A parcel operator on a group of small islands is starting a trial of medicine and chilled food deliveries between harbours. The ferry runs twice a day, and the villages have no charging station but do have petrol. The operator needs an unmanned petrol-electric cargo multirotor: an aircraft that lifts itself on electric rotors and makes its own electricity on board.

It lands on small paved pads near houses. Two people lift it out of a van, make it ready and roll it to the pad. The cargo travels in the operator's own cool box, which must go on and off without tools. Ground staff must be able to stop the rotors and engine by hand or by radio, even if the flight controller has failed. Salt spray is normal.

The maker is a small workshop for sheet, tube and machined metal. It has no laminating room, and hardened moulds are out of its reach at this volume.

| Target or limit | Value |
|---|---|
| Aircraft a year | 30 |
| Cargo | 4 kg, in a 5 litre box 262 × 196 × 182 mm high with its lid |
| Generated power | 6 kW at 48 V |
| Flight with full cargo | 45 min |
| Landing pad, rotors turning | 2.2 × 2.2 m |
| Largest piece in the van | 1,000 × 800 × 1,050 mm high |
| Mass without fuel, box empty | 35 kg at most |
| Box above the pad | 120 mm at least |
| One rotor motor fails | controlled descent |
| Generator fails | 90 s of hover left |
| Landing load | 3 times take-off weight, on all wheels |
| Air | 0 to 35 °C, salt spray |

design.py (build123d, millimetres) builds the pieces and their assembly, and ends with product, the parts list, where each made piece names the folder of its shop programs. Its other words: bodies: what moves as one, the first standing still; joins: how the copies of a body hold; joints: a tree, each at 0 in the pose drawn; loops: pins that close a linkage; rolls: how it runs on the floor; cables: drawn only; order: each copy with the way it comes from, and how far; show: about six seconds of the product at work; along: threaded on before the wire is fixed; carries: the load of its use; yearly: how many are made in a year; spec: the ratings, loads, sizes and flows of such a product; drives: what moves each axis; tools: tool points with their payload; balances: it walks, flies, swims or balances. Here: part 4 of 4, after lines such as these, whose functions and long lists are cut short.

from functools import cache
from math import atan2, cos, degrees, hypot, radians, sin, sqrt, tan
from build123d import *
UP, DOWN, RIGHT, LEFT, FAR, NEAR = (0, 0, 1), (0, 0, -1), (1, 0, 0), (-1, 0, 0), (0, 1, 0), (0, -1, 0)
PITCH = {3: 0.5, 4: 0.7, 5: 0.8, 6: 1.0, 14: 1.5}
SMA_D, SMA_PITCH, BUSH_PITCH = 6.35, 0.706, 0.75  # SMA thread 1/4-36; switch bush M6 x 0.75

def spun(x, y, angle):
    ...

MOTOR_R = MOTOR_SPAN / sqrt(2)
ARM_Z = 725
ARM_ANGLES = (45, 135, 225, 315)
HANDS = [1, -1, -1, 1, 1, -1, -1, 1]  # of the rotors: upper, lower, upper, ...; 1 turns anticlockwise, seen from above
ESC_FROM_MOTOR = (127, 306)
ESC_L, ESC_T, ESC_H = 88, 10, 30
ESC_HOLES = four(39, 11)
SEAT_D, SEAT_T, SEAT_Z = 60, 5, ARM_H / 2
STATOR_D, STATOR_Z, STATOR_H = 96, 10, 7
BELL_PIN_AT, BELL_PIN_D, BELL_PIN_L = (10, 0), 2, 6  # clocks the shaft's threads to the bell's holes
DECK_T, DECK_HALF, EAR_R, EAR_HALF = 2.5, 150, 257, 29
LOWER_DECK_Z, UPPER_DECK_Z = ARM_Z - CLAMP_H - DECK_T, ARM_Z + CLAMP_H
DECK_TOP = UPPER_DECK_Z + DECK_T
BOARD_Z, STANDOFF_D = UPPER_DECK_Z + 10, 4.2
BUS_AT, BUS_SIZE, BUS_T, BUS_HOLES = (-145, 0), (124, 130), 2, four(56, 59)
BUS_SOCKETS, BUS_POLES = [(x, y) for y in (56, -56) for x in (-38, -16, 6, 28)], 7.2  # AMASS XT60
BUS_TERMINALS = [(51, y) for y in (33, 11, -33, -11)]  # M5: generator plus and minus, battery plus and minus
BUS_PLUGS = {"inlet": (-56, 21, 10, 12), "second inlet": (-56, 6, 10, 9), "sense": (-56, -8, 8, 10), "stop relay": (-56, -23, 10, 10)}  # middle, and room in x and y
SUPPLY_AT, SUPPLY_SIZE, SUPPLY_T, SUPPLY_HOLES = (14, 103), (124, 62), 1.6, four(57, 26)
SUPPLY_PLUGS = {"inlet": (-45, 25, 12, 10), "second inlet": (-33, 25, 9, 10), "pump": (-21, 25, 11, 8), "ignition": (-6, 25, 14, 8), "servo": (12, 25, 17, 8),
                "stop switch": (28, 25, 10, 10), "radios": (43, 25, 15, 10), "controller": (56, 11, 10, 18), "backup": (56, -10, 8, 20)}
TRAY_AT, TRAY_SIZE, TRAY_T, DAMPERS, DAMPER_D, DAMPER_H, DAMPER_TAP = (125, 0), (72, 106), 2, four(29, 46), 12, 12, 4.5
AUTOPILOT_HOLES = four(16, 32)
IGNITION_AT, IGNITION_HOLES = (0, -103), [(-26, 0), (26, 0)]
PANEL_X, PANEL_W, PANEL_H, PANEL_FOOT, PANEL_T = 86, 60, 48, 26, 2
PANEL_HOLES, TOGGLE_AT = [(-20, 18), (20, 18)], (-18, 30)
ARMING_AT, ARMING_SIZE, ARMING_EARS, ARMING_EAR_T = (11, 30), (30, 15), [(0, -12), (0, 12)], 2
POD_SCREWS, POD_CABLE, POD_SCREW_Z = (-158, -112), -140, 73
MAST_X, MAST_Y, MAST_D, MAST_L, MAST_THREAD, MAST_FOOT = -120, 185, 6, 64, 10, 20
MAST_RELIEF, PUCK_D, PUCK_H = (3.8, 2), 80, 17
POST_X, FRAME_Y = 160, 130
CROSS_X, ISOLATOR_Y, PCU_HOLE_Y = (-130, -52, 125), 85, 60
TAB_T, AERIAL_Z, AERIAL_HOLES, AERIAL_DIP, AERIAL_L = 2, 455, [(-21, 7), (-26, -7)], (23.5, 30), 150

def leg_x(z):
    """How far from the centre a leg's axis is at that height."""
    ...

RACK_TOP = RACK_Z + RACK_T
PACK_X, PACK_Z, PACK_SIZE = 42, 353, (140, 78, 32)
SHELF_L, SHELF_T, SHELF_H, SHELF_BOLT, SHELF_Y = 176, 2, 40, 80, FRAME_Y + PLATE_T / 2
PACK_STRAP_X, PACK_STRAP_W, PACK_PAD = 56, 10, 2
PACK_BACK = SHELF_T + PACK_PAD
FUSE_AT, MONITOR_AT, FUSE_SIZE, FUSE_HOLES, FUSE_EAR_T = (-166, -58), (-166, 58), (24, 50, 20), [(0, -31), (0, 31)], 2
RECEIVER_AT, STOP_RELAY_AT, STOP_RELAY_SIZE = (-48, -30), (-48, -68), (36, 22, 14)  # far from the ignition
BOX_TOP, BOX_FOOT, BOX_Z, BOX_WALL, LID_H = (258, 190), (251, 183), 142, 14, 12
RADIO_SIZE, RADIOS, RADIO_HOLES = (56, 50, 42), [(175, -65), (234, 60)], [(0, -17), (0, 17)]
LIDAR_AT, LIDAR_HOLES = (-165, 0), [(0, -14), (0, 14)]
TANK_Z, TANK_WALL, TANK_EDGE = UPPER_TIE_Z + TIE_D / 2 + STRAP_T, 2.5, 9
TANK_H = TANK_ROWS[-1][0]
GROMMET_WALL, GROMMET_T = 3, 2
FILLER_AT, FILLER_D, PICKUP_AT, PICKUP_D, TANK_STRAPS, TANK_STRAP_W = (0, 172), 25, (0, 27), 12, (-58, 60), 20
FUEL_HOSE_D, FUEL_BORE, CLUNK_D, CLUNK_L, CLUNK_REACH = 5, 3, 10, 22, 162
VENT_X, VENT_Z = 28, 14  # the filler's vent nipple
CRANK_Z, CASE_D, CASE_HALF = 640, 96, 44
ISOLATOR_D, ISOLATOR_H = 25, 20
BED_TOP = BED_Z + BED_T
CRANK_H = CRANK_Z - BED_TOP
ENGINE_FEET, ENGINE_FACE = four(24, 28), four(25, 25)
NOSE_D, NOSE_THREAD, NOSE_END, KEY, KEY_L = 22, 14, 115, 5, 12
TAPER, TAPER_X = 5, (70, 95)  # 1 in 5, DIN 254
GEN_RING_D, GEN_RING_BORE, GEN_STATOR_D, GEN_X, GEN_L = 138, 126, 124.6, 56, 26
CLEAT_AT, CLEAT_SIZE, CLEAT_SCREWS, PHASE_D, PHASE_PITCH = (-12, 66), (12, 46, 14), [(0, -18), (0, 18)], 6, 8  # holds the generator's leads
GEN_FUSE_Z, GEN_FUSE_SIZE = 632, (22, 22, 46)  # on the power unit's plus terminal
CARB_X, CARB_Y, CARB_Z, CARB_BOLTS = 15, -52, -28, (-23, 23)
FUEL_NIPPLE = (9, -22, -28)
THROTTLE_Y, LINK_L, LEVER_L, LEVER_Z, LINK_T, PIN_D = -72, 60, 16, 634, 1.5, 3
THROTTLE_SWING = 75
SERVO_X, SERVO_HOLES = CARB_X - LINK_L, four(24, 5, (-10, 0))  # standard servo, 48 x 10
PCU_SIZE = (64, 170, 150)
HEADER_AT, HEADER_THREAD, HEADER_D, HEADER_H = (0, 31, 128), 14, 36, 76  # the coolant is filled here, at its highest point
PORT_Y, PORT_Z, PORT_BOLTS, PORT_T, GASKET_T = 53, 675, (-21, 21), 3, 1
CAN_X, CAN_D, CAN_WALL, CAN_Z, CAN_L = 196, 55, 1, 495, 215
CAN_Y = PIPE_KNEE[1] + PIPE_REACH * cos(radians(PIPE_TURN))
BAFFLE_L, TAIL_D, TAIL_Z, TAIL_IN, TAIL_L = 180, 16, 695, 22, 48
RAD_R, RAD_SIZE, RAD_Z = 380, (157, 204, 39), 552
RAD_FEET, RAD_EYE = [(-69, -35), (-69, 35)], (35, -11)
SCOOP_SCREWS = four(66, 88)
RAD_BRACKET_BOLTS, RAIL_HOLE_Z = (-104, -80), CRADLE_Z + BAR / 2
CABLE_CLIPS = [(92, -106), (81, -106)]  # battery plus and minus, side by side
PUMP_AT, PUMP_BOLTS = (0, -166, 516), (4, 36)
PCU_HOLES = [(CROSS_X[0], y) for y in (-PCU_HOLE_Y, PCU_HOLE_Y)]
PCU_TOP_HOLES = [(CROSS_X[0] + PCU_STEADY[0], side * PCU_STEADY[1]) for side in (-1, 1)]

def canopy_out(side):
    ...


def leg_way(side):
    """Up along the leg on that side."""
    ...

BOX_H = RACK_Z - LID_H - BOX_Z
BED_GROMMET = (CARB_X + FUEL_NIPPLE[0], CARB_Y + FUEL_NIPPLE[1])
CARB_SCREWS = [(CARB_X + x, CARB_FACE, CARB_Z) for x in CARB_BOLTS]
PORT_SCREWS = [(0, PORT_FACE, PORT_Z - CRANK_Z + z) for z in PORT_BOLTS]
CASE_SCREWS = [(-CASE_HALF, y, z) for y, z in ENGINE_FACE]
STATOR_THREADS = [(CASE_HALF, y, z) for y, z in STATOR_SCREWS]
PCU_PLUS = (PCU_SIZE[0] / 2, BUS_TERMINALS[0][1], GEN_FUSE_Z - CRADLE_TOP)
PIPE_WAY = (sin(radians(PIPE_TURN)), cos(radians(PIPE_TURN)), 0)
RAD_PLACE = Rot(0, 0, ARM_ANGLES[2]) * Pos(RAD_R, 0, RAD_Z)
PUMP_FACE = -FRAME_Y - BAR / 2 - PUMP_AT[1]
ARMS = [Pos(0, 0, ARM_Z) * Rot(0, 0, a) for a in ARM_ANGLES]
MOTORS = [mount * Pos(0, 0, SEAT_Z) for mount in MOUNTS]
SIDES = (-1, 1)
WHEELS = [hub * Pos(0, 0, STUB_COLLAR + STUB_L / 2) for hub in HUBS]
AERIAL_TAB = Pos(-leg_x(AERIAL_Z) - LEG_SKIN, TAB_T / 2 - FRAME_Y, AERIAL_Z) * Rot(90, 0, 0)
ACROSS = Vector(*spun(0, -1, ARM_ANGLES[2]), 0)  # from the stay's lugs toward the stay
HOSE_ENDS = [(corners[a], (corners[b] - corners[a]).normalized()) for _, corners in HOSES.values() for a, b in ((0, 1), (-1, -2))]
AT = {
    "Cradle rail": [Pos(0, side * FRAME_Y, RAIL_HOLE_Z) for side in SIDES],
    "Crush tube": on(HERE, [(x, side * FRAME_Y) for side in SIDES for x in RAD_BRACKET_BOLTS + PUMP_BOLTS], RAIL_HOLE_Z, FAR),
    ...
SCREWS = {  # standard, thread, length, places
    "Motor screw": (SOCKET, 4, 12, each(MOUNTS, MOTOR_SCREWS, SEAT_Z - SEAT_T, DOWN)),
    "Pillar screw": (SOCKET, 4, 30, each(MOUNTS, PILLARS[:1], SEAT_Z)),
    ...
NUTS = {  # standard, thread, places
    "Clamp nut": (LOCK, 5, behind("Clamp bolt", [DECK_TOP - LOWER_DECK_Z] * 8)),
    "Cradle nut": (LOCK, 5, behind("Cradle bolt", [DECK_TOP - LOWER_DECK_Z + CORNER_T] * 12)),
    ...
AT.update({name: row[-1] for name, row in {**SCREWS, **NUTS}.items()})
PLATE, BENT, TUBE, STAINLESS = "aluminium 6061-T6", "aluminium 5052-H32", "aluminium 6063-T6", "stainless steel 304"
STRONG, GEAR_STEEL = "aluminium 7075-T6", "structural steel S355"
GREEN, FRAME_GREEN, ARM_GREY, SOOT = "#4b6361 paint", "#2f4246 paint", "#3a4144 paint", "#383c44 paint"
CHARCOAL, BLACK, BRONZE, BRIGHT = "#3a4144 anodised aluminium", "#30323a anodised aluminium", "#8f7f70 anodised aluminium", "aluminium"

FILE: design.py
MADE = {
    (TUBE, FRAME_GREEN): ["Cradle rail", "Crush tube", "Cross member", "Post"],
    (PLATE, FRAME_GREEN): ["Gusset", "Corner plate", "Leg pad"],
    (GEAR_STEEL, FRAME_GREEN): ["Leg", "Upper tie", "Lower tie", "Leg plate", "Axle sleeve", "Rack lug", "Aerial tab", "Stay tab"],
    (TUBE, ARM_GREY): ["Arm"],
    (TUBE, BRIGHT): ["Axle"],
    (TUBE, BLACK): ["Saddle spacer"],
    (STRONG, BLACK): ["Antenna mast"],
    (PLATE, CHARCOAL): ["Lower deck", "Upper deck", "Arm clamp", "Autopilot tray"],
    (PLATE, BLACK): ["Motor mount", "Motor base", "Motor bell", "Propeller cap", "Spacer", "Stator carrier"],
    (PLATE, BRIGHT): ["Stub axle", "Engine bed", "Arm core"],
    (PLATE, GREEN): ["Arm saddle"],
    (STRONG, BRONZE): ["Generator drum"],
    ("alloy steel 42CrMo4", "blackened steel"): ["Generator hub"],
    (BENT, BRIGHT): ["Heat shield", "Canopy bracket", "Engine bracket", "Rack plate", "Outrigger", "Radiator bracket", "Controller sled"],
    (BENT, CHARCOAL): ["Rack side", "Battery shelf", "Switch panel", "Drum guard", "Scoop hanger"],
    ("stainless steel 303", "stainless steel"): ["Motor shaft", "Ring spacer"],
    (STAINLESS, "stainless steel"): ["Shaft washer", "Throttle link", "Radiator stay", "Tail pipe"],
    (STAINLESS, SOOT): ["Exhaust flange", "Exhaust header", "Silencer shell", "Silencer cap", "Silencer baffle", "Silencer lug"],
    ("ASA", "#4b6361 plastic"): ["Canopy"],
    ("ASA", "#3b3e45 plastic"): ["Scoop"],
    ("PA12", "#66696b plastic"): ["Near antenna pod", "Far antenna pod", "Arm bush"],
    ("PA12", "#26282c plastic"): ["Distribution cover", "Supply cover"],
    ("HDPE", "#c4bfb0 plastic"): ["Fuel tank"],
    ("FR4", "green"): ["Distribution board", "Supply board"],
}


def tapped(d, points, way, depth, z=0.0, male=False, pitch=None):
    starts = [Vector(p if len(p) == 3 else (*p, z)) for p in points]
    return [{"male": male, "d": d, "pitch": pitch or PITCH[d], "from": tuple(p), "to": tuple(p + Vector(way) * depth)} for p in starts]


def bought(name, material, finish, grams, *threads, **words):
    return {"bought": name, "material": material, "finish": finish, "grams": grams, **({"threads": sum(threads, [])} if threads else {}), **words}


def bobbin_threads(height, d, depth):
    return tapped(d, [(0, 0)], UP, depth) + tapped(d, [(0, 0)], DOWN, depth, height)


ENGINE, CARBURETTOR = "single-cylinder two-stroke petrol engine 100 cc 7 kW, liquid cooled, with spark plug, Hall and temperature sensors", "diaphragm carburettor 18 mm"
SERVO, WHEEL, COOLER = "servo 12 V 10 W, 1 N m, standard size", "wheel 45 x 20, nylon hub with 8 bore, rubber tyre", "cooler box 5 litres with lid"
WRAPPED_HOSE, DARK, RUBBER = "formed coolant hose 13 x 19 with foam sleeve", "#26282c plastic", "black rubber"
ROTOR_MOTOR = "frameless brushless motor 103 x 9, 24 slots, 28 poles, 100 rpm/V, 48 V 1800 W"
GENERATOR = "frameless starter-generator 138 x 26, 18 slots, 20 poles, N42UH magnets for 180 C, 48 V 6000 W"
PATCHED = ("Scoop screw", "Canopy screw", "Pod screw")  # they clamp ASA, which liquid thread locker would crack
BOUGHT = {  # a unit of several materials is listed by its chief one
    "Motor stator": bought(ROTOR_MOTOR, "copper", "copper", 190),
    "Motor magnet ring": bought(ROTOR_MOTOR, "steel", "nickel", 58),
    **{name: {"bought": "BEARING 6801 2RS C3", "material": "steel", "finish": "steel"} for name in ("Bearing outer ring", "Bearing inner ring")},
    "Anticlockwise propeller": bought("carbon propeller 32 x 11 inch, anticlockwise", "carbon fibre", "#55585c plastic", 115),
    "Clockwise propeller": bought("carbon propeller 32 x 11 inch, clockwise", "carbon fibre", "#55585c plastic", 115),
    "Speed controller": bought("brushless speed controller 48 V 60 A, potted, with opto-coupled input and keyed plugs", "aluminium", BLACK, 60, tapped(3, [(x, 0, z) for x, z in ESC_HOLES], FAR, 7)),
    "Wheel hub": bought(WHEEL, "PA6", "white plastic", 9),
    "Tyre": bought(WHEEL, "rubber", RUBBER, 22),
    **{name: bought("large washer ISO 7093 M4", "stainless steel", "stainless steel", 1) for name in ("Wheel washer", "Scoop washer")},
    "Bell pin": {"bought": f"ISO2338 {BELL_PIN_D}x{BELL_PIN_L}"},
    "Crank washer": {"bought": f"ISO7089 M{NOSE_THREAD}"},
    "Canopy bung": bought("blanking grommet for a 40 hole", "rubber EPDM", "#4b6361 plastic", 5),
    "Clinch nut": {"bought": "CLINCH M4"},
    "Pod insert": {"bought": "INSERT M4x6"},
    **{name: bought(f"self-adhesive edge trim for 2.5 sheet, {length} long", "rubber EPDM", RUBBER, length // 70) for name, length in (("Bay trim", 550), ("Engine hatch trim", 525), ("Cable hatch trim", 210))},
    "Standoff": {"bought": "STANDOFF M3x10"},
    "Satellite antenna": bought("satellite receiver with antenna and compass 5 V 0.6 W", "ABS", "#353a4a plastic", 48, tapped(5, [(0, 0)], UP, MAST_THREAD + 2)),
    "Damper": bought("hollow damper ball 12 x 12, silicone 30 Shore A, 1 N/mm, M3 both ends", "silicone", "#3f6fb5 plastic", 2, bobbin_threads(DAMPER_H, 3, DAMPER_TAP)),
    "Autopilot": bought("flight controller 5 V 3 W with two supply inputs, three inertial sensors and barometer", "aluminium", "#e07a1f paint", 75, tapped(3, AUTOPILOT_HOLES, UP, 7)),
    "Ignition unit": bought("capacitor discharge ignition 12 V 8 W with screened lead and plug cap", "aluminium", BRIGHT, 120, tapped(3, IGNITION_HOLES, UP, 7)),
    "Receiver": bought("radio control receiver 2.4 GHz 5 V 0.5 W", "ABS", DARK, 16),
    "Stop relay": bought("radio-control relay 5 V 0.3 W, passing its 5 V on to the receiver, contacts 30 V 1 A, open without a signal", "ABS", DARK, 12),
    "Ignition switch": bought("toggle switch 30 V 5 A with M6 x 0.75 bush", "PA6", "chrome", 5, tapped(6, [(0, 0)], UP, 8, -PANEL_T, True, BUSH_PITCH)),
    "Switch nut": bought("panel nut M6 x 0.75", "brass", "nickel", 0.4, tapped(6, [(0, 0)], UP, 2, pitch=BUSH_PITCH)),
    "Arming plug": bought("anti-spark arming plug QS9 with panel socket, 60 V 160 A, 300 A peak", "PA6", "#e08a2a plastic", 44),
    "Battery": bought("lithium-polymer battery 22.2 V 5500 mAh 45 C with protection, thermistor, balance lead and plug", "PVC", "#4d6340 plastic", 790),
    "Battery fuse": bought("MIDI fuse 58 V 175 A in a covered holder", "PA6-GF30", DARK, 40),
    "Battery monitor": bought("Hall current sensor 200 A with two thermistor inputs, 5 V 0.1 W", "PA6-GF30", DARK, 45),
    "Generator fuse": bought("terminal fuse 58 V 150 A in a covered holder", "PA6-GF30", DARK, 45),
    "Battery pad": bought("self-adhesive foam pad 2 thick with flaps and 22 V 20 W heater film, thermostat 10 C and thermal fuse", "foam", DARK, 15),
    "Cable clip": bought("self-adhesive cable clamp for 7 mm cable", "PA6", DARK, 1),
    "Battery strap": bought("hook-and-loop strap 10 wide", "fabric", "#d8d8d0 plastic", 3),
    "Cooler": bought(COOLER, "PP", "#a9c8ee plastic", 620),
    "Cooler lid": bought(COOLER, "PP", "white plastic", 190),
    "Cargo strap": bought("webbing strap 25 wide with side-release buckle", "fabric", "#33353c plastic", 45),
    "Radio": bought("data radio 5 V 4 W with SMA socket", "aluminium", "#b9b6aa paint", 140, tapped(3, RADIO_HOLES, DOWN, 8), tapped(SMA_D, [(12, 0)], DOWN, 6, -RADIO_SIZE[2], True, SMA_PITCH)),
    "Radio whip": bought("hinged whip aerial with SMA plug", "TPU", DARK, 12, tapped(SMA_D, [(0, 0)], DOWN, 7.5, pitch=SMA_PITCH)),
    "Rangefinder": bought("laser rangefinder 5 V 0.4 W", "ABS", "#d0d0c8 plastic", 10, tapped(3, LIDAR_HOLES, DOWN, 8)),
    "Receiver aerial": bought("right-angle whip aerial 2.4 GHz with SMA bulkhead stud", "TPU", DARK, 10, tapped(SMA_D, [(0, 0)], DOWN, 8, 0, True, SMA_PITCH)),
    "Aerial nut": bought("SMA panel nut 1/4-36", "brass", "brass", 0.4, tapped(SMA_D, [(0, 0)], UP, 2, pitch=SMA_PITCH)),
    "Tank strap": bought("hook-and-loop strap 20 wide", "fabric", "#aaa698 plastic", 18),
    "Filler grommet": bought("fuel tank grommet NBR 25 x 31", "rubber NBR", RUBBER, 4),
    "Pickup grommet": bought("fuel tank grommet NBR 12 x 18", "rubber NBR", RUBBER, 2),
    "Bed grommet": bought("grommet NBR 5 x 11 for 4 plate", "rubber NBR", RUBBER, 1),
    "Fuel filler": bought("push-in dry-break fuel filler with cap and roll-over vent valve", "acetal (POM)", DARK, 30),
    "Fuel pickup": bought("push-in fuel pickup with self-sealing coupling and ultrasonic level sender 5 V", "acetal (POM)", DARK, 14),
    "Fuel clunk": bought("brass felt clunk on limp fuel line 3 x 5, 200 long", "rubber FKM", RUBBER, 16),
    "Lead cleat": bought("cable cleat for three 6 mm leads, M4", "PA6-GF30", DARK, 10, tapped(4, CLEAT_SCREWS, UP, 9)),
    "Exhaust lagging": bought("basalt exhaust lagging 4 thick, 750 C, with stainless ties", "fabric", "#6a6257 plastic", 35),
    "Lock washer": bought("wedge-lock washer pair M5", "stainless steel", "stainless steel", 0.6),
    "Silencer cushion": bought("knitted wire exhaust mount 16 x 12 with M5 sleeve", "stainless steel", "stainless steel", 7),
    "Scoop bush": bought("insulating shoulder bush M4, 12 x 3", "phenolic laminate", "#6b4a2b plastic", 0.5),
    "Exhaust gasket": bought("exhaust gasket 1 mm, mica, 900 C", "mica", "#8a8a84 plastic", 3),
    "Isolator": bought("rubber isolator 25 x 20, M6 both ends", "rubber", RUBBER, 26, bobbin_threads(ISOLATOR_H, 6, 0.45 * ISOLATOR_H)),
    "Engine": bought(ENGINE, "aluminium", "#7d828a paint", 3900, tapped(6, ENGINE_FEET, UP, 16, -CRANK_H), tapped(6, CASE_SCREWS, RIGHT, 16), tapped(5, CARB_SCREWS, FAR, 13), tapped(5, PORT_SCREWS, NEAR, 13),
                     tapped(HEADER_THREAD, [HEADER_AT], DOWN, 16), tapped(5, STATOR_THREADS, LEFT, 15)),
    "Crankshaft": bought(ENGINE, "steel", "steel", 230, tapped(NOSE_THREAD, [(0, 0)], UP, NOSE_END - TAPER_X[1], TAPER_X[1], male=True)),  # its nose; webs, rod and piston weigh with the engine
    "Header tank": bought("coolant header tank 60 ml with filler cap and sealed M14 x 1.5 stem", "aluminium", BRIGHT, 55, tapped(HEADER_THREAD, [(0, 0)], DOWN, 14, male=True)),
    "Crank key": bought("parallel key DIN 6885 B 5 x 5 x 12", "steel", "steel", 2),
    "Generator magnet ring": bought(GENERATOR, "steel", "nickel", 460),
    "Generator stator": bought(GENERATOR, "copper", "copper", 1550),
    "Carburettor": bought(CARBURETTOR, "aluminium", BRIGHT, 130),
    "Carburettor gasket": bought("carburettor gasket 1 mm, fuel-proof fibre", "phenolic laminate", "#8a8a84 plastic", 2),
    "Power unit shim": bought("shim washers 5.3 x 10, stacked to suit", "stainless steel", "stainless steel", 2),
    "Throttle spindle": bought(CARBURETTOR, "brass", "brass", 10),
    "Air filter": bought("foam air filter with 28 clamp neck", "foam", "#6f6757 plastic", 22),
    "Servo": bought(SERVO, "ABS", DARK, 58),
    "Servo horn": bought(SERVO, "aluminium", BRIGHT, 4),
    "Link clip": {"bought": "DIN6799 2.3"},
    "Power unit": bought("starter-generator controller 48 V 6000 W with throttle governor, current limit and battery charge limit", "aluminium", "#b4b6ae paint", 1300,
                         tapped(5, [(0, y) for _, y in PCU_HOLES], UP, 12), tapped(5, [(x - CROSS_X[0], y) for x, y in PCU_TOP_HOLES], DOWN, 12, PCU_SIZE[2]), tapped(6, [PCU_PLUS], LEFT, 12)),
    "Radiator": bought("brazed aluminium radiator 157 x 204, filled", "aluminium", BRIGHT, 950, tapped(5, RAD_FEET, UP, 10), tapped(4, SCOOP_SCREWS, DOWN, 9, RAD_SIZE[2])),
    "Radiator cap": bought("brazed aluminium radiator 157 x 204, filled", "stainless steel", "stainless steel", 45),
    "Pump": bought("coolant pump 12 V 18 W", "PPS-GF40", DARK, 190, tapped(5, [(x, PUMP_FACE, RAIL_HOLE_Z - PUMP_AT[2]) for x in PUMP_BOLTS], NEAR, 13)),
    "Hot hose": bought("formed coolant hose 13 x 19, 360 long", "rubber EPDM", RUBBER, 65),
    "Feed hose": bought("formed coolant hose 13 x 19, 245 long", "rubber EPDM", RUBBER, 45),
    "Return hose": bought(WRAPPED_HOSE, "rubber EPDM", RUBBER, 88),
    "Hose wrap": bought(WRAPPED_HOSE, "foam", "#3a3c44 plastic", 10),
    "Hose clip": bought("worm-drive hose clip 12 to 22", "stainless steel", "stainless steel", 8),
    **{name: {"bought": f"{standard} M{d}x{length}" + (" with nylon patch" if name in PATCHED else ""), "finish": "stainless steel"} for name, (standard, d, length, _) in SCREWS.items()},  # A2-70
    **{name: {"bought": f"{standard} M{d}" + ("x1.5" if d == NOSE_THREAD else ""), "finish": "stainless steel"} for name, (standard, d, _) in NUTS.items()},
    "Silencer nut": bought("all-metal lock nut DIN 980 M5", "stainless steel", "stainless steel", 1.3, tapped(5, [(0, 0)], UP, 5.1)),
}


def copies(name, *numbers):
    return [f"{name}-{n}" for n in numbers or range(1, len(AT[name]) + 1)]


def batch(k, size):
    """The numbers of the kth set of so many copies, counted from 1."""
    return range((k - 1) * size + 1, k * size + 1)


EIGHT, FOUR = range(1, 9), range(1, 5)
ROTOR_NAMES = [f"{corner} {level} rotor" for corner in ("far right", "far left", "near left", "near right") for level in ("upper", "lower")]
WHEEL_NAMES = [f"{corner} wheel" for corner in ("near left", "near right", "far left", "far right")]
PROPELLERS = [f"{'Anticlockwise' if hand > 0 else 'Clockwise'} propeller-{HANDS[:k + 1].count(hand)}" for k, hand in enumerate(HANDS)]
EXHAUST_SEAMS = [("Exhaust flange-1", "Exhaust header-1"), ("Exhaust header-1", "Silencer shell-1"),
                 *[(copy, "Silencer shell-1") for copy in ("Silencer baffle-1", "Silencer cap-1", "Silencer cap-2", "Tail pipe-1", "Silencer lug-1")]]
FRAME_SEAMS = [
    *[(f"Cross member-{n}", f"Cradle rail-{side}") for n in (1, 2, 3) for side in (1, 2)],
    *[(f"{name}-{n}", f"Cradle rail-{(n + 1) // 2}") for n in FOUR for name in ("Post", "Leg pad")],
    *[(f"Crush tube-{n}", f"Cradle rail-{side}") for side in (1, 2) for n in batch(side, 4)],
    *[(f"Corner plate-{n}", f"Post-{n}") for n in FOUR],
    *[(f"Gusset-{side}", other) for side in (1, 2) for other in (f"Post-{2 * side}", f"Cradle rail-{side}")],
    *[(other, f"Leg-{n}") for n in FOUR for other in (f"Leg plate-{n}", f"Axle sleeve-{n}", f"Upper tie-{(n + 1) // 2}", f"Lower tie-{(n + 1) // 2}")],
    *[(f"Rack lug-{n}", f"Upper tie-{side}") for side in (1, 2) for n in batch(side, 4)],
    ("Aerial tab-1", "Leg-1"), ("Stay tab-1", "Leg-1")]
HOSE_JOINTS = [(hose, end) for hose, ends in (("Hot hose-1", ("Engine-1", "Radiator-1")), ("Return hose-1", ("Radiator-1", "Pump-1")), ("Feed hose-1", ("Pump-1", "Engine-1"))) for end in ends]
UPPER_TRIMS = ["Engine hatch trim-1", "Cable hatch trim-1", "Cable hatch trim-2"]
JOINS = [
    *[[*pair, "weld"] for pair in FRAME_SEAMS + EXHAUST_SEAMS],  # TIG
    *[[f"Stub axle-{n}", f"Axle-{2 - n % 2}", "glue"] for n in FOUR],
    *[[f"Motor stator-{m}", f"Motor base-{m}", "glue"] for m in EIGHT],
    *[[f"Motor magnet ring-{m}", f"Motor bell-{m}", "glue"] for m in EIGHT],
    # Every screw in a tapped hole has thread locker, but for those on ASA (nylon patch) and on the exhaust (lock washers); only those that turn are listed
    *[[screw, f"Motor shaft-{m}", "glue"] for m in EIGHT for screw in (f"Shaft screw-{m}", *copies("Propeller screw", *batch(m, 4)))],
    ["Crank nut-1", "Crankshaft-1", "glue"], *[[screw, "Generator hub-1", "glue"] for screw in copies("Drum screw")],
    *[[f"{name}-{n}", f"Arm-{n}", "glue"] for n in FOUR for name in ("Arm bush", "Arm core")],
    *[[f"Speed controller-{m}", f"Controller sled-{(m + 1) // 2}", "glue"] for m in EIGHT],  # heat-conducting tape
    ["Bay trim-1", "Lower deck-1", "glue"], *[[trim, "Upper deck-1", "glue"] for trim in UPPER_TRIMS],
    *[[f"Motor shaft-{m}", f"{other}-{m}", "press"] for m in EIGHT for other in ("Motor bell", "Bell pin")],
    *[[f"Bearing outer ring-{n}", f"Motor base-{m}", "press"] for m in EIGHT for n in batch(m, 2)],
    *[[f"Bearing inner ring-{n}", f"Motor shaft-{m}", "press"] for m in EIGHT for n in batch(m, 2)],
    *[[f"Clinch nut-{n}", f"Canopy bracket-{n}", "press"] for n in FOUR],
    *[[copy, "Upper deck-1", "press"] for copy in copies("Standoff")],
    *[[copy, f"{pod} antenna pod-1", "press"] for k, pod in ((1, "Near"), (2, "Far")) for copy in copies("Pod insert", *batch(k, 2))],  # melted in
    ["Antenna mast-1", "Near antenna pod-1", "glue"], ["Antenna mast-2", "Far antenna pod-1", "glue"],
    ["Receiver-1", "Rack plate-1", "glue"], ["Stop relay-1", "Rack plate-1", "glue"],  # foam tape
    ["Canopy bung-1", "Canopy-1", "press"], ["Bed grommet-1", "Engine bed-1", "press"], ["Fuel clunk-1", "Fuel pickup-1", "press"],
    ["Exhaust lagging-1", "Exhaust header-1", "tie"],
    *[[f"Battery strap-{n}", other, "tie"] for k in (1, 2) for n in batch(k, 2) for other in (f"Battery-{k}", f"Battery shelf-{k}")],
    *[[f"Cargo strap-{n}", "Cooler-1", "tie"] for n in (1, 2)],
    *[[f"Tank strap-{n}", other, "tie"] for n in (1, 2) for other in ("Fuel tank-1", "Upper tie-1", "Upper tie-2")],
    *[[f"{name} grommet-1", other, "press"] for name in ("Filler", "Pickup") for other in ("Fuel tank-1", f"Fuel {name.lower()}-1")],
    *[[*pair, "glue"] for n in (1, 2) for pair in ((f"Battery pad-{n}", f"Battery shelf-{n}"), (f"Cable clip-{n}", "Cradle rail-1"))],
    ["Generator magnet ring-1", "Generator drum-1", "glue"],
    ["Air filter-1", "Carburettor-1", "clamp"],
    ["Link clip-1", "Servo horn-1", "snap"], ["Link clip-2", "Throttle spindle-1", "snap"],
    *[[hose, *join] for n, (hose, end) in enumerate(HOSE_JOINTS, 1) for join in ((end, "press"), (f"Hose clip-{n}", "clamp"))],  # a hose is pushed over its spigot, and the clip holds it there
]


# ---------------------------------------------------------------- order of assembly


def put(names, way=UP, travel=300):
    return {"put": [names] if isinstance(names, str) else list(names), "from": [round(v, 6) for v in way], "travel": travel}


DEEP = {"Crank nut": 30, "Switch nut": 20, "Pillar screw": 70, "Clamp screw": 45, "Shim screw": 80, "Fuse screw": 35, "Board screw": 24}  # how far these travel


def fasten(name, *numbers):
    """Screws, nuts and inserts go in along their own axes: a step for each direction."""
    ways = {}
    for copy in copies(name, *numbers):
        ways.setdefault(tuple(round(v, 6) + 0 for v in AT[name][int(copy.rpartition("-")[2]) - 1].z_axis.direction), []).append(copy)
    return [put(names, way, DEEP.get(name, SCREWS[name][2] + 2 if name in SCREWS else 14)) for way, names in ways.items()]


def group(name, first, *steps):
    return {"group": name, "steps": [{"put": [first]}, *steps]}


def tied(names):
    return {"put": names, "in_place": "tied"}


def between_legs(names, lift):
    """In from the near side, then up."""
    return {"put": names, "path": [[0, 0, -lift], [0, -400, 0]]}


def motor_steps(m):
    out = MOTORS[m - 1].z_axis.direction
    low, high = batch(m, 2)
    return [group(f"bell {m}", f"Motor shaft-{m}", put(f"Bell pin-{m}", out, 20), put(f"Motor bell-{m}", out, 40), put(f"Motor magnet ring-{m}", -out, 30)),
            group(f"motor {m}", f"Motor base-{m}", put([f"Bearing outer ring-{low}", f"Bearing inner ring-{low}"], -out, 20), put(f"Ring spacer-{m}", out, 20),
                  put([f"Bearing outer ring-{high}", f"Bearing inner ring-{high}"], out, 20), put(f"Motor stator-{m}", out, 25), put(f"@bell {m}", out, 35), put(f"Shaft washer-{m}", -out, 10), *fasten("Shaft screw", m),
                  put(f"Motor mount-{m}", -out, 20), *fasten("Motor screw", *batch(m, 4)))]


def arm_steps(k):
    out = ARMS[k - 1].x_axis.direction
    upper, lower = batch(k, 2)
    return [*motor_steps(upper), *motor_steps(lower), group(f"tip {k}", f"@motor {lower}", put(f"@motor {upper}", UP, 30), *fasten("Pillar screw", upper, lower)),
            group(f"sled {k}", f"Controller sled-{k}", put(copies("Speed controller", upper, lower), ARMS[k - 1].y_axis.direction, 20)),
            group(f"arm {k}", f"Arm-{k}", put(f"Arm core-{k}", -out, 80), put(f"Arm bush-{k}", -out, 20), put(f"@sled {k}", out, 500), *fasten("Controller screw", *batch(k, 8)),
                  put(f"@tip {k}", out, 80), *fasten("Mount screw", *batch(k, 4)), put(f"Arm clamp-{k}", DOWN, 40), put(f"Arm clamp-{k + 4}", UP, 40), *fasten("Clamp screw", k, k + 4), *fasten("Key screw", k))]


def arm_into_decks(k):
    """It slides in between the decks, which carry it until its bolts are in."""
    return [put(f"@arm {k}", ARMS[k - 1].x_axis.direction, 80), *fasten("Clamp bolt", *batch(k, 2)), *fasten("Clamp nut", *batch(k, 2))]


def leg_frame(k, *more):
    left, right = batch(k, 2)
    return group(f"leg frame {k}", f"Upper tie-{k}", put(f"Leg-{left}", LEFT, 40), put(f"Leg-{right}", RIGHT, 40), put(f"Lower tie-{k}", DOWN, 80), put(copies("Leg plate", left, right), UP, 20),
                 put(f"Axle sleeve-{left}", -Vector(leg_way(-1)), 30), put(f"Axle sleeve-{right}", -Vector(leg_way(1)), 30), put(copies("Rack lug", *batch(k, 4)), DOWN, 30), *more)


def pod(k, name):
    """The mast is glued in with the compass's arrow along the pod."""
    return [group(f"mast {k}", f"Antenna mast-{k}", put(f"Satellite antenna-{k}", UP, 20)), group(f"pod {k}", f"{name} antenna pod-1", *fasten("Pod insert", *batch(k, 2)), put(f"@mast {k}", UP, 30))]


OUT_3 = ARMS[2].x_axis.direction
ORDER = [
    group("cradle", "Cradle rail-1", put(copies("Cross member"), UP, 40), put("Cradle rail-2", FAR, 40), put(copies("Crush tube", *FOUR), NEAR, 30), put(copies("Crush tube", 5, 6, 7, 8), FAR, 30),
          put(copies("Leg pad"), DOWN, 20), put(copies("Post"), UP, 40), put(copies("Gusset"), LEFT, 40), put(copies("Corner plate"), UP, 20)),
    leg_frame(1, put(["Aerial tab-1", "Stay tab-1"], LEFT, 40)), leg_frame(2),
    group("exhaust", "Silencer shell-1", put("Silencer baffle-1", UP, 200), put("Silencer cap-1", DOWN, 20), put("Silencer cap-2", UP, 20), put("Exhaust header-1", -Vector(PIPE_WAY), 30), put("Exhaust flange-1", NEAR, 20),
          put("Tail pipe-1", RIGHT, 30), put("Silencer lug-1", LEFT, 30)),
    group("silencer", "@exhaust", put(copies("Silencer cushion"), LEFT, 30)),
    group("gear", "@leg frame 1", put(copies("Axle"), NEAR, 360), put("@leg frame 2", FAR, 120), *fasten("Axle bolt"), *fasten("Axle nut"),
          *[step for side, way in ((1, NEAR), (2, FAR)) for step in (put(copies("Stub axle", *batch(side, 2)), way, 30), *[put([f"Wheel hub-{n}", f"Tyre-{n}"], way, 30) for n in batch(side, 2)], put(copies("Wheel washer", *batch(side, 2)), way, 10))],
          *fasten("Wheel screw"), put(copies("Receiver aerial"), NEAR, 20), *fasten("Aerial nut")),
    group("drum", "Generator drum-1", put("Generator hub-1", LEFT, 50), *fasten("Drum screw"), put("Generator magnet ring-1", LEFT, 40)),
    group("power unit", "Power unit-1", put("Generator fuse-1", RIGHT, 20), *fasten("Fuse screw")),
    group("engine", "Engine bed-1", put(["Bed grommet-1", "Lead cleat-1"], UP, 20), *fasten("Cleat screw"), put(copies("Isolator"), DOWN, 20), *fasten("Isolator screw", 5, 6, 7, 8),
          put(["Engine-1", "Crankshaft-1"], UP, 40), *fasten("Engine screw", *FOUR), put("Engine bracket-1", UP, 140), *fasten("Engine screw", 5, 6, 7, 8),
          put("Crank key-1", UP, 60), put("Stator carrier-1", RIGHT, 130), put("Generator stator-1", RIGHT, 130), *fasten("Stator screw"), put("@drum", RIGHT, 130), put("Crank washer-1", RIGHT, 30), *fasten("Crank nut"),
          put("Drum guard-1", RIGHT, 60), *fasten("Bed bolt"), *fasten("Bed nut"), put("Exhaust gasket-1", FAR, 20), put("@silencer", FAR, 110), *fasten("Lock washer"), *fasten("Exhaust screw"),
          *fasten("Silencer bolt"), *fasten("Silencer nut"), {"put": ["Exhaust lagging-1"], "in_place": "wound"},
          put("Carburettor gasket-1", NEAR, 20), put(["Carburettor-1", "Throttle spindle-1"], NEAR, 60), *fasten("Carburettor screw"), put("Air filter-1", NEAR, 30),
          put(copies("Spacer", 5, 6, 7, 8), UP, 10), *fasten("Spacer screw", 9, 10, 11, 12), put(["Servo-1", "Servo horn-1"], UP, 30), *fasten("Spacer screw", 13, 14, 15, 16), put("Throttle link-1", UP, 12), put(copies("Link clip"), LEFT, 8)),
    *[step for k in FOUR for step in arm_steps(k)],
    group("lower deck", "Lower deck-1", {"put": ["Bay trim-1"], "in_place": "wound"}, put(copies("Spacer", *FOUR), UP, 20), *fasten("Spacer screw", *FOUR), put("Switch panel-1", UP, 20), *fasten("Panel bolt"), *fasten("Panel nut"),
          put("Ignition switch-1", FAR, 30), *fasten("Switch nut"), put("Arming plug-1", NEAR, 30), *fasten("Plug bolt"), *fasten("Plug nut")),
    group("tray", "Autopilot tray-1", put("Autopilot-1", UP, 20), *fasten("Avionics screw", 11, 12, 13, 14)),
    *[group(f"canopy bracket {n}", f"Canopy bracket-{n}", *fasten("Clinch nut", n)) for n in FOUR],
    group("upper deck", "Upper deck-1", put(copies("Standoff"), DOWN, 20), {"put": UPPER_TRIMS, "in_place": "wound"}, put(copies("Damper"), UP, 20), put("Ignition unit-1", UP, 20), *fasten("Avionics screw", *range(1, 7)),
          put("@tray", UP, 30), *fasten("Avionics screw", 7, 8, 9, 10), put(["Distribution board-1", "Supply board-1"], UP, 30), put(["Distribution cover-1", "Supply cover-1"], UP, 50), *fasten("Board screw"),
          *[put(f"@canopy bracket {n}", UP, 50) for n in FOUR], *fasten("Bracket bolt"), *fasten("Bracket nut")),
    # The airframe lifts off the cradle in one piece, which lays the engine bare
    group("airframe", "@lower deck", put("@upper deck", UP, 60), *fasten("Spacer screw", 5, 6, 7, 8), *[step for k in FOUR for step in arm_into_decks(k)]),
    group("radiator", "Scoop-1", put(copies("Scoop bush"), DOWN, 10), put(["Radiator-1", "Radiator cap-1"], DOWN, 30), *fasten("Scoop washer"), *fasten("Scoop screw"),
          put("Scoop hanger-1", -OUT_3, 110), *fasten("Hanger bolt"), *fasten("Hanger nut")),
    group("rack", "Rack plate-1", put(copies("Rack side", 1, 2), UP, 30), put(["Outrigger-1", "Battery fuse-1", "Battery monitor-1", "Receiver-1", "Stop relay-1"], UP, 30), *fasten("Rack bolt"), *fasten("Rack nut"),
          *fasten("Outrigger bolt"), *fasten("Outrigger nut"), put(["Radio-1", "Radio-2", "Rangefinder-1"], DOWN, 30), *fasten("Radio screw")),
    *pod(1, "Near"), *pod(2, "Far"),
    group("canopy", "Canopy-1", put("@pod 1", canopy_out(-1), 30), put("@pod 2", canopy_out(1), 30), *fasten("Pod screw"), put("Canopy bung-1", UP, 15)),
    {"put": ["@cradle"]}, put(copies("Cable clip"), UP, 30), put("Heat shield-1", RIGHT, 80), *fasten("Shield bolt"), *fasten("Shield nut"), put(["Radiator bracket-1", "Pump-1"], NEAR, 40), *fasten("Rail bolt"), *fasten("Rail nut"),
    put("@engine", UP, 260), *fasten("Isolator screw", *FOUR), put("@power unit", UP, 200), *fasten("Power unit screw"),
    put("@gear", DOWN, 120), *fasten("Leg screw"),
    group("tank", "Fuel tank-1", put(["Filler grommet-1", "Pickup grommet-1"], UP, 20), {"put": ["Fuel clunk-1"], "in_place": "threaded"}, put(["Fuel filler-1", "Fuel pickup-1"], UP, 40)),
    put("@tank", FAR, 400), tied(copies("Tank strap", 1, 2)),
    put("@radiator", OUT_3, 200), *fasten("Radiator screw"), put("Radiator stay-1", ACROSS, 30), *fasten("Stay bolt"), *fasten("Stay nut"),
    # The limp hoses are led through the frame and pushed onto their spigots, with the clips loose on them
    *[put(f"Hose clip-{n}", way, 24) for n, (_, way) in enumerate(HOSE_ENDS, 1)], *[{"put": names, "in_place": "threaded"} for names in (["Hot hose-1", "Feed hose-1"], ["Return hose-1", "Hose wrap-1"])],
    put(copies("Power unit shim"), UP, 10), put("@airframe", UP, 200), *fasten("Cradle bolt"), *fasten("Cradle nut"), *fasten("Shim screw"), put("Header tank-1", UP, 30),
    put(copies("Saddle spacer"), UP, 60), put("Arm saddle-1", UP, 60), *fasten("Saddle bolt"), *fasten("Saddle nut"),
    between_legs(["@rack"], 130), *fasten("Lug bolt"), *fasten("Lug nut"), put(copies("Radio whip"), DOWN, 20), put("Battery shelf-1", NEAR, 60), put("Battery shelf-2", FAR, 60), *fasten("Shelf bolt"), *fasten("Shelf nut"),
    put("Battery pad-1", NEAR, 60), put("Battery pad-2", FAR, 60), put("Battery-1", NEAR, 80), put("Battery-2", FAR, 80), tied(copies("Battery strap")),
    put("@canopy", UP, 80), *fasten("Canopy screw"),
    *[step for level, way in ((1, UP), (2, DOWN)) for step in (put(PROPELLERS[level - 1::2], way, 30), put(copies("Propeller cap", *EIGHT[level - 1::2]), way, 20))], *fasten("Propeller screw"),
    between_legs(["Cooler-1", "Cooler lid-1"], 45), tied(copies("Cargo strap", 1, 2)),
]


# ---------------------------------------------------------------- wiring


def lead(d, finish, *corners):
    """A cable in straights and bends of three diameters."""
    points, through = [Vector(p) for p in corners], []
    ways = [(b - a).normalized() for a, b in zip(points, points[1:])]
    for corner, a, b in zip(points[1:], ways, ways[1:]):
        reach = max(3.1 * d * tan(radians(a.get_angle(b)) / 2), d)
        through += [(corner - a * reach, a), (corner + b * reach, b)]
    return {"d": d, "finish": finish, "through": [["frame", [round(v, 2) for v in p], [round(v, 4) for v in way]] for p, way in [(points[0], ways[0]), *through, (points[-1], ways[-1])]]}


PHASE_LOOP = [(82, 3), (82, 22), (43, 22), (36, SEAT_Z + STATOR_Z - 2)]
RED, SIGNAL, LANE = "#b02a2a plastic", "#55585c plastic", 8.5
SOCKET_Z, PLUG_Z, AUTOPILOT_Z, TERMINAL_Z = BOARD_Z + BUS_T + 16, BOARD_Z + SUPPLY_T + 10, DECK_TOP + DAMPER_H + TRAY_T + 11, BOARD_Z + BUS_T + 14


def arm_wiring(k):
    """Supply, signal and phase leads of the arm's two controllers; the outer one drives the upper motor."""
    arm, (dx, dy) = ARMS[k], spun(1, 0, ARM_ANGLES[k])
    sx, sy = (1 if dx > 0 else -1), (1 if dy > 0 else -1)
    spot = lambda r, t, z: (arm * Pos(r, t, z)).position
    crossing = lambda y, t, z: spot((y - t * dx) / dy, t, z)
    cables = []
    for n, (back, lane) in enumerate(zip(ESC_FROM_MOTOR, (LANE, -LANE))):
        start, end, up = MOTOR_R - back - ESC_L / 2 + 1, MOTOR_R - back + ESC_L / 2 - 1, 1 - 2 * n
        last = lambda z: [*([spot(start - 62, lane, z), spot(start - 20, -LANE, z)] if lane > 0 else []), spot(start, -LANE, z)]
        x = BUS_AT[0] + BUS_SOCKETS[n + sx + 1][0]
        for pole, (colour, z) in enumerate(((RED, 7.5), (RUBBER, 3))):
            pin, top = (x + sy * BUS_POLES * (0.5 - pole), sy * BUS_SOCKETS[0][1]), 800 + 5 * (2 * n + pole) + 10 * (1 - sx)
            run = sy * (108.5 + 4.5 * sy * (1 if lane > 0 else -1))
            way_in = [spot(146 - 8 * pole, lane, z)] if sx < 0 else [Vector(-70 - 8 * pole, run, ARM_Z + z), crossing(run, lane, z)]
            cables.append(lead(4, colour, (*pin, SOCKET_Z), (*pin, top), (way_in[0].X, way_in[0].Y, top), *way_in, *last(z)))
        socket = (TRAY_AT[0] - 12 + 4 * n + 4 * (sx + 1), sy * 23)
        run = sy * (119 + 3 * n)
        way_in = [spot(76, lane, 13)] if sx > 0 else [Vector(50 + 4 * n, sy * 30, ARM_Z + 13), Vector(50 + 4 * n, run, ARM_Z + 13), crossing(run, lane, 13)]
        cables.append(lead(2, SIGNAL, (*socket, AUTOPILOT_Z), (*socket, 790 + 3 * n), (way_in[0].X, way_in[0].Y, 790 + 3 * n), *way_in, *last(11)))
        for t in (-4, 0, 4):
            z = 6 + t if up > 0 else t - 8
            first = [spot(end, -LANE, z), spot(end + 22, -LANE, z)] if up > 0 else [spot(end, -LANE, z), spot(end + 16, -LANE, z), spot(end + 66, 3, z), spot(MOTOR_R - 110, 3, z)]
            cables.append(lead(3, RUBBER, *first, spot(MOTOR_R - 26, t, 3 * up), *[spot(MOTOR_R + r, t, z * up) for r, z in PHASE_LOOP]))
    return cables


def from_supply(name, height, aside=0):
    x, y = (a + b for a, b in zip(SUPPLY_AT, SUPPLY_PLUGS[name]))
    return (x + aside, y, PLUG_Z), (x + aside, y, height)


def from_bus(name, height):
    x, y = (a + b for a, b in zip(BUS_AT, BUS_PLUGS[name]))
    return (x, y, PLUG_Z), (x, y, height)


def to_autopilot(x, y, height=790):
    return (TRAY_AT[0] + x, y, height), (TRAY_AT[0] + x, y, AUTOPILOT_Z)


def trunk(side, n, height):
    """Down through both decks and past the engine bed, to the gap over the tank; the nth cable of that side."""
    x, y = -72 + 4 * (n % 2), side * (80 + 4 * (n // 2))
    return (x, y, height), (x, y, 686), (x - 30, y + side * 20, 660), (x - 30, y + side * 20, 498 - 5 * (n % 2))


def to_rack(side, n, height):
    """On from there, round the tank's left edge and down to the rack plate."""
    *_, (_, y, z) = run = trunk(side, n, height)
    x = -133 + 5 * (n % 2)
    return *run, (x, y, z), (x, y - side * (24 if side > 0 else 50), 339 + 5 * (n % 2))


def terminal(n):
    return BUS_AT[0] + BUS_TERMINALS[n][0], BUS_TERMINALS[n][1], TERMINAL_Z


PACK_END, PACK_Y, PACK_MID = (PACK_X - PACK_SIZE[0] / 2, PACK_X + PACK_SIZE[0] / 2), SHELF_Y + PACK_BACK + PACK_SIZE[1] / 2, PACK_Z + PACK_PAD + PACK_SIZE[2] / 2
PACK_LEAD_Z, LINK_Z = PACK_MID + 8, PACK_MID + 18
PICKUP_Z, FUSE_TOP, RELAY_Z = TANK_Z + TANK_H + GROMMET_T, RACK_TOP + FUSE_SIZE[2], RACK_TOP + 7
ARMING = (PANEL_X + ARMING_AT[0], 16 - DECK_HALF, LOWER_DECK_Z + DECK_T + ARMING_AT[1])
PCU_FACE, MONITOR_FACE = CROSS_X[0] + PCU_SIZE[0] / 2, MONITOR_AT[0] + FUSE_SIZE[0] / 2

PCU_SOCKET, CLEAT_Z = PCU_FACE - 1, BED_TOP + CLEAT_SIZE[2] / 2
PHASE_ENDS = [(spun(54, 0, angle), CLEAT_AT[1] + k * PHASE_PITCH) for k, angle in ((1, -19), (0, -28), (-1, -37))]
RADIO_WAYS = [[(140, 50, 344), (140, 50, 304), (137, -60, 304), (148, -60, 304)], [(140, 55, 339), (140, 55, 299), (135, -70, 299), (148, -70, 299)],
              [(140, 62, 344), (140, 62, 305), (207, 62, 305)], [(140, 68, 339), (140, 68, 305), (207, 68, 305)]]  # supply and data of each radio

# 48 V bus, 110 A in hover, 300 A peak (125 from the generator, 175 from the battery): generator stator > power unit (3 leads, 8 mm2) > 150 A fuse > distribution board (16 mm2);
#   two packs in series, with the 175 A fuse and the battery monitor between them > arming plug > the same board (16 mm2 with a thin wall, plus and minus side by side).
#   The monitor gives the power unit the packs' current and temperatures; the unit lowers the bus to keep the charge under 9 A, and stops it outside 5 to 45 C.
#   The heater film in each pack's pad draws 0.9 A from that pack's balance lead, through a 2 A fuse.
#   Board sockets J1 to J8, each with a 40 A fuse and a transistor switch > eight 60 A speed controllers (2.5 mm2, 14 A in hover, 38 A peak) > three phase leads each > motor stators.
#   Each controller takes an opto-coupled signal lead from the autopilot.
# Supply board: two 48 V feeds, each with a 5 A fuse on the distribution board, and four 5 A converters, each with a fuse of its own.
#   First feed: 12 V, 2.3 A, for coolant pump (1.5 A) and throttle servo (0.8 A at stall); 12 V, 0.7 A, for the ignition unit alone;
#   5 V, 1 A, for the autopilot, with the satellite antennas, rangefinder and fuel sender that it feeds.
#   Second feed: 5 V, 2.6 A at most, for the radios (0.8 A and a fuse each) and the autopilot's second input. Each radio has a serial lead from the autopilot.
# Stop: the ignition switch, or the stop relay on a channel of the receiver, shorts the STOP line. That opens all eight transistor switches and turns the ignition's converter off,
#   whether battery or generator holds the bus, and without the autopilot; a broken stop lead can't drop the aircraft. The switch is set to run with the relay at stop, from well away.
#   When the short is lifted, the line rises over some tenths of a second, so that the transistors charge the controllers' capacitors gently.
#   The autopilot can stop the engine alone, through an opto-coupler; the arming plug parts the battery.
#   A 5 V converter on the distribution board, ahead of the switches, feeds the relay through its stop lead, and the receiver through the relay; the autopilot's lead to the receiver has no supply core.
#   A resistor across the contacts at the end of each stop lead shows the board a broken one, and it then refuses to start.
#   It also refuses if the 5 V core of the relay's lead carries no current, which the resistor can't show.
# Sensors: Hall sensor > ignition unit; head, coolant and exhaust temperatures > power unit > autopilot, which passes the governor's throttle signal on; bus voltage > autopilot.
CABLES = [
    *[cable for k in range(4) for cable in arm_wiring(k)],
    *[lead(PHASE_D, RUBBER, (GEN_X - 4, y, CRANK_Z + z), (38, y, CRANK_Z + z), (6, lane, CLEAT_Z), (-32, lane, CLEAT_Z), (-54, lane, 612), (-80, lane, 600), (PCU_SOCKET, lane, 600)) for (y, z), lane in PHASE_ENDS],
    lead(8, RED, (-82, terminal(0)[1], GEN_FUSE_Z + GEN_FUSE_SIZE[2] - 10), (-82, terminal(0)[1], 677), (-66, terminal(0)[1], 696), (-66, *terminal(0)[1:]), terminal(0)),
    lead(8, RUBBER, (PCU_FACE, terminal(1)[1], 655), (-66, terminal(1)[1], 655), (-66, *terminal(1)[1:]), terminal(1)),
    lead(7, RUBBER, (-12, -PACK_Y - PACK_SIZE[1] / 2, PACK_MID), (-12, -236, 362), (10, -220, 331), (150, -152, 331), (178, -164, 420), (148, -112, 494), (*CABLE_CLIPS[0], 500), (*CABLE_CLIPS[0], 600),
         (ARMING[0] + 6, -104, ARMING[2]), (ARMING[0] + 6, *ARMING[1:])),
    lead(7, RED, (ARMING[0] - 6, *ARMING[1:]), (ARMING[0] - 6, -80, ARMING[2]), (52, -40, 728), (44, -40, 812), (-40, terminal(2)[1], 812), (-66, *terminal(2)[1:]), terminal(2)),
    lead(7, RUBBER, (-PACK_END[1], PACK_Y - 8, PACK_LEAD_Z), (-140, PACK_Y - 8, PACK_LEAD_Z), (-140, 110, LINK_Z), (-155, 50, 376), (-155, -60, 376), (-70, -104, 372), (-56, -130, 342), (30, -189, 331), (147, -144, 331),
         (176, -155, 414), (146, -103, 486), (*CABLE_CLIPS[1], 490), (*CABLE_CLIPS[1], 600), (81, -100, 718), (40, -50, 722), (36, -50, 824), (-40, -14, 821), (-66, *terminal(3)[1:]), terminal(3)),
    lead(7, RED, (PACK_END[0], -PACK_Y, PACK_LEAD_Z), (-72, -PACK_Y, LINK_Z - 4), (-72, -104, LINK_Z), (FUSE_AT[0], FUSE_AT[1] - 14, LINK_Z), (FUSE_AT[0], FUSE_AT[1] - 14, FUSE_TOP)),
    lead(7, RED, *[(FUSE_AT[0], y, z) for y, heights in ((FUSE_AT[1] + 14, (FUSE_TOP, 372)), (MONITOR_AT[1] - 14, (372, FUSE_TOP))) for z in heights]),
    lead(7, RED, (MONITOR_AT[0], MONITOR_AT[1] + 14, FUSE_TOP), (MONITOR_AT[0], MONITOR_AT[1] + 14, LINK_Z), (-149, 108, LINK_Z), (-149, PACK_Y + 8, PACK_LEAD_Z), (-PACK_END[1], PACK_Y + 8, PACK_LEAD_Z)),
    lead(2, SIGNAL, (PACK_END[0], 18 - PACK_Y, PACK_LEAD_Z), (-58, 18 - PACK_Y, PACK_LEAD_Z), (-58, -90, 386), (-120, 42, 356), (-144, 42, 338), (MONITOR_FACE, 42, 338)),
    lead(2, SIGNAL, (-PACK_END[0], PACK_Y - 18, PACK_LEAD_Z), (58, PACK_Y - 18, PACK_LEAD_Z), (58, 100, 386), (-120, 64, 356), (-144, 64, 338), (MONITOR_FACE, 64, 338)),
    # From each heater film, through the opening in the shelf, to its pack
    *[lead(2, RUBBER, *[(s * x, s * -190, z) for x, z in ((20, PACK_Z), (20, PACK_Z - 12), (PACK_END[0] - 16, PACK_Z - 12), (PACK_END[0] - 16, PACK_LEAD_Z), (PACK_END[0], PACK_LEAD_Z))]) for s in (1, -1)],
    lead(2, SIGNAL, (MONITOR_FACE, 37, 342), (-142, 37, 342), (-134, 20, 494), (-93, -20, 500), (-93, -20, 580), (-86, -20, 686), (PCU_SOCKET, -20, 686)),
    *[lead(4, RED, *from_bus(name, height), *from_supply(name, height)[::-1]) for name, height in (("inlet", 843), ("second inlet", 849))],
    lead(2, SIGNAL, *from_bus("sense", 828), (20, -4, 828), (60, -22, 797), *to_autopilot(-12, -29, 797)),
    lead(3, SIGNAL, *from_supply("controller", 792), *to_autopilot(-6, 35, 792)),
    lead(3, SIGNAL, *from_supply("backup", 788), *to_autopilot(-12, 35, 788)),
    lead(4, RUBBER, *from_supply("pump", 832), (-44, 40, 832), *trunk(-1, 5, 832), (-100, -160, 488), (-66, -162, 452), (30, -162, 450), (62, -164, 476), (62, PUMP_AT[1], 508), (PUMP_AT[0] + 44, PUMP_AT[1], 508)),
    lead(3, RED, *from_supply("ignition", 837), (-32, 50, 837), (-48, IGNITION_AT[1], 837), (-48, IGNITION_AT[1], 766), (-34, IGNITION_AT[1], 766)),
    lead(3, RED, *from_supply("stop switch", 802), (60, 20, 802), (60, -20, 738), (PANEL_X + TOGGLE_AT[0], -100, ARMING[2]), (PANEL_X + TOGGLE_AT[0], 18 - DECK_HALF, ARMING[2])),
    lead(3, SIGNAL, *from_supply("servo", 841), (-26, 48, 841), (-64, -52, 841), (-64, -52, 700), (-64, -46, 600), (-64, THROTTLE_Y + 10, 600)),
    lead(6, RUBBER, (0, IGNITION_AT[1] + 22, 768), (0, -64, 768), (0, -36, 793), (0, -9.5, 793)),
    lead(2, SIGNAL, (34, IGNITION_AT[1], 768), (46, IGNITION_AT[1], 768), (40, -74, 768), (22, -58, 768), (28, -50, 700), (28, -50, 680)),
    lead(2, SIGNAL, (-39, -12, 753), (-54, -12, 753), (-54, -12, 686), (PCU_SOCKET, -12, 686)),
    lead(2, SIGNAL, (PCU_SOCKET, 0, 686), (-56, 0, 686), (-56, 22, 808), (-26, 58, 808), (30, 58, 808), (66, 29, 797), *to_autopilot(-12, 29, 797)),
    lead(2, SIGNAL, *to_autopilot(10, -35, 795)[::-1], (50, -76, 795), *to_rack(-1, 1, 795), (-120, -6, RELAY_Z), (-12, -6, RELAY_Z), (-12, RECEIVER_AT[1] + 6, RELAY_Z), (RECEIVER_AT[0] + 18, RECEIVER_AT[1] + 6, RELAY_Z)),
    lead(2, SIGNAL, (RECEIVER_AT[0] + 18, RECEIVER_AT[1] - 6, RELAY_Z), (-14, RECEIVER_AT[1] - 6, RELAY_Z), (-14, STOP_RELAY_AT[1], RELAY_Z), (STOP_RELAY_AT[0] + 17, STOP_RELAY_AT[1], RELAY_Z)),
    lead(3, RED, *from_bus("stop relay", 826), *to_rack(-1, 0, 826), (-86, STOP_RELAY_AT[1], RELAY_Z), (STOP_RELAY_AT[0] - 17, STOP_RELAY_AT[1], RELAY_Z)),
    *[lead(2, RUBBER, (RECEIVER_AT[0] - 23.5, RECEIVER_AT[1] - 4 * n, 336), (-84, RECEIVER_AT[1] - 4 * n, 336), (-130, -92 - 4 * n, 354), (-206 - 5 * n, -96 - 4 * n, 356),
           *[(AERIAL_TAB * Pos(*point, z)).position for z in (-24, -6)]) for n, point in enumerate(AERIAL_HOLES)],
    lead(2, SIGNAL, *to_autopilot(0, -35)[::-1], (50, -72, 790), *trunk(-1, 3, 790), (-24, PICKUP_AT[1], PICKUP_Z + 5), (PICKUP_AT[0] - 11, PICKUP_AT[1], PICKUP_Z + 5)),
    lead(2, SIGNAL, *to_autopilot(0, 35, 797)[::-1], (66, 62, 798), (30, 68, 817), *to_rack(1, 0, 817)[:-1], (-140, 52, 400), (-140, 52, 316), (-146, 8, 316), (LIDAR_AT[0] + 10, 8, 316)),
    *[lead(3, SIGNAL, *from_supply("radios", 808 + 5 * n, 6 * n - 3), *to_rack(1, 1 + 2 * n, 808 + 5 * n), *RADIO_WAYS[2 * n]) for n in (0, 1)],
    *[lead(2, SIGNAL, *to_autopilot(6 + 6 * n, 35, 800)[::-1], (66, 72 + 4 * n, 802), (30, 76 + 4 * n, 821), *to_rack(1, 2 + 2 * n, 821), *RADIO_WAYS[2 * n + 1]) for n in (0, 1)],
    # The satellite leads lie in a loop under the roof, so that the canopy can be lifted to unplug them
    *[lead(2, SIGNAL, (MAST_X - PUCK_D / 2, s * MAST_Y, 936), (-182, s * MAST_Y, 934), (-176, s * MAST_Y, 905), (POD_CABLE - 16, s * MAST_Y, 890), (POD_CABLE - 16, s * MAST_Y, 852), (POD_CABLE, s * 176, 852),
           (POD_CABLE, s * 124, 848), (-215, s * 76, 860), (-215, s * 12, 860), (-90, s * 12, 860), (-40, s * 66, 858), (14, s * 62, 848), (62, s * 46, 800), *to_autopilot(12, s * 29, 800)) for s in SIDES],
    lead(3, RUBBER, (RAD_PLACE * Pos(-20, -70, 0)).position, (-268, -250, 532), (-210, -200, 520), (-196, -66, 570), (CROSS_X[0] - PCU_SIZE[0] / 2, -66, 570)),
    lead(2, SIGNAL, (CAN_X + CAN_D / 2, CAN_Y, 515), (232, CAN_Y, 522), (236, CAN_Y, 575), (226, 66, 622), (200, 92, 600), (140, 96, 576), (-44, 94, 576), (-76, 77, 614), (PCU_FACE, 77, 614)),
    # Fuel hose and vent hose, 3 bore; the vent ends behind the far right leg, below the packs and away from the exhaust
    lead(FUEL_HOSE_D, "#c9b458 plastic", (*PICKUP_AT, PICKUP_Z + 18), (*PICKUP_AT, 522), (*BED_GROMMET, 532), (*BED_GROMMET, CRANK_Z + CARB_Z + FUEL_NIPPLE[2])),
    lead(FUEL_HOSE_D, RUBBER, (VENT_X, FILLER_AT[1], PICKUP_Z + VENT_Z), (130, FILLER_AT[1], PICKUP_Z + VENT_Z), *[(leg_x(z), FRAME_Y + 12, z) for z in (460, 290)]),
]

CLIMB, IDLE = 2880, 720
product = {
    "name": "Series-hybrid coaxial cargo multirotor",
    "yearly": 30,
    "pieces": {**{name: {"folder": name.lower().replace(" ", "_"), "material": material, "finish": finish} for (material, finish), names in MADE.items() for name in names}, **BOUGHT},
    "bodies": {
        "frame": ["Cradle rail-1"],
        **{name: [*[f"{piece}-{m}" for piece in ("Motor bell", "Motor magnet ring", "Motor shaft", "Bell pin", "Ring spacer", "Shaft washer", "Shaft screw", "Propeller cap")], PROPELLERS[m - 1],
                  *copies("Bearing inner ring", *batch(m, 2)), *copies("Propeller screw", *batch(m, 4))] for m, name in enumerate(ROTOR_NAMES, 1)},
        "crank": ["Crankshaft-1", "Crank key-1", "Crank nut-1", "Generator drum-1", "Generator magnet ring-1", "Generator hub-1", "Crank washer-1", *copies("Drum screw")],
        "servo horn": ["Servo horn-1", "Link clip-1"],
        "link": ["Throttle link-1"],
        "throttle spindle": ["Throttle spindle-1", "Link clip-2"],
        **{name: [f"Wheel hub-{n}", f"Tyre-{n}"] for n, name in enumerate(WHEEL_NAMES, 1)},
    },
    "joins": JOINS,
    "joints": [
        *[{"name": name, "type": "hinge", "on": "frame", "moves": name, "at": tuple(motor.position), "axis": UP} for name, motor in zip(ROTOR_NAMES, MOTORS)],
        {"name": "crank", "type": "hinge", "on": "frame", "moves": "crank", "at": (CASE_HALF, 0, CRANK_Z), "axis": RIGHT},
        {"name": "throttle", "type": "hinge", "on": "frame", "moves": "servo horn", "at": (SERVO_X, THROTTLE_Y, LEVER_Z), "axis": UP, "range": [-THROTTLE_SWING / 2, THROTTLE_SWING / 2]},
        {"name": "link", "type": "hinge", "on": "servo horn", "moves": "link", "at": (SERVO_X, THROTTLE_Y - LEVER_L, LEVER_Z + 3), "axis": UP},
        {"name": "throttle spindle", "type": "hinge", "on": "frame", "moves": "throttle spindle", "at": (CARB_X, THROTTLE_Y, LEVER_Z), "axis": UP},
        *[{"name": name, "type": "hinge", "on": "frame", "moves": name, "at": tuple(wheel.position), "axis": FAR} for name, wheel in zip(WHEEL_NAMES, WHEELS)],
    ],
    "loops": [{"between": ["link", "throttle spindle"], "at": (CARB_X, THROTTLE_Y - LEVER_L, LEVER_Z + 3), "axis": UP}],
    "drives": [  # at 39 kg a rotor hovers on 1.9 N m at 2,950 rpm, and full power lifts twice the weight; the generator turns the crank to start it
        *[{"joint": name, "by": [f"Motor stator-{m}", f"Motor magnet ring-{m}"], "rated": 2, "peak": 3.8, "speed": 4500 * 6} for m, name in enumerate(ROTOR_NAMES, 1)],
        {"joint": "crank", "by": ["Engine-1", "Crankshaft-1"], "rated": 8, "peak": 9, "speed": 8000 * 6},
        {"joint": "throttle", "by": ["Servo-1", "Servo horn-1"], "rated": 0.5, "peak": 1, "speed": 400},
    ],
    "tools": [{"on": "Cooler-1", "at": (0, 0, BOX_Z + BOX_H / 2), "payload_kg": 4}],
    "balances": True,  # it flies
    "carries": [{"on": ["Cooler-1"], "newtons": 80}],  # 4 kg at full thrust
    "cables": CABLES,
    "order": ORDER,
    "rolls": {"along": RIGHT, "wheels": [[name, f"Tyre-{n}"] for n, name in enumerate(WHEEL_NAMES, 1)]},  # pushed by hand; chocked on a slope
    "show": [
        {"move": {"roll": 200}, "seconds": 1},
        {"move": {"crank": 720, "throttle": -THROTTLE_SWING / 2}, "seconds": 1},
        {"move": {"crank": 2160, "throttle": 0, **{name: hand * IDLE for name, hand in zip(ROTOR_NAMES, HANDS)}}, "seconds": 1.5},
        {"move": {"crank": 6480, "throttle": THROTTLE_SWING / 2, **{name: hand * CLIMB for name, hand in zip(ROTOR_NAMES, HANDS)}}, "seconds": 3, "steady": True},
    ],
    "spec": {"grams": 29000, "volts": 48, "watts": 6000, "size": [None, None, 945], "flows": [
        {"of": "coolant", "bar": 1.1, "in": tuple(HOSE_ENDS[2][0]), "out": tuple(HOSE_ENDS[1][0]), "bore": 6},
        {"of": "exhaust gas", "bar": 0.1, "in": (0, PORT_Y + 2, PORT_Z), "out": (CAN_X + TAIL_IN + TAIL_L - 3, CAN_Y, TAIL_Z), "bore": 12}]},
}
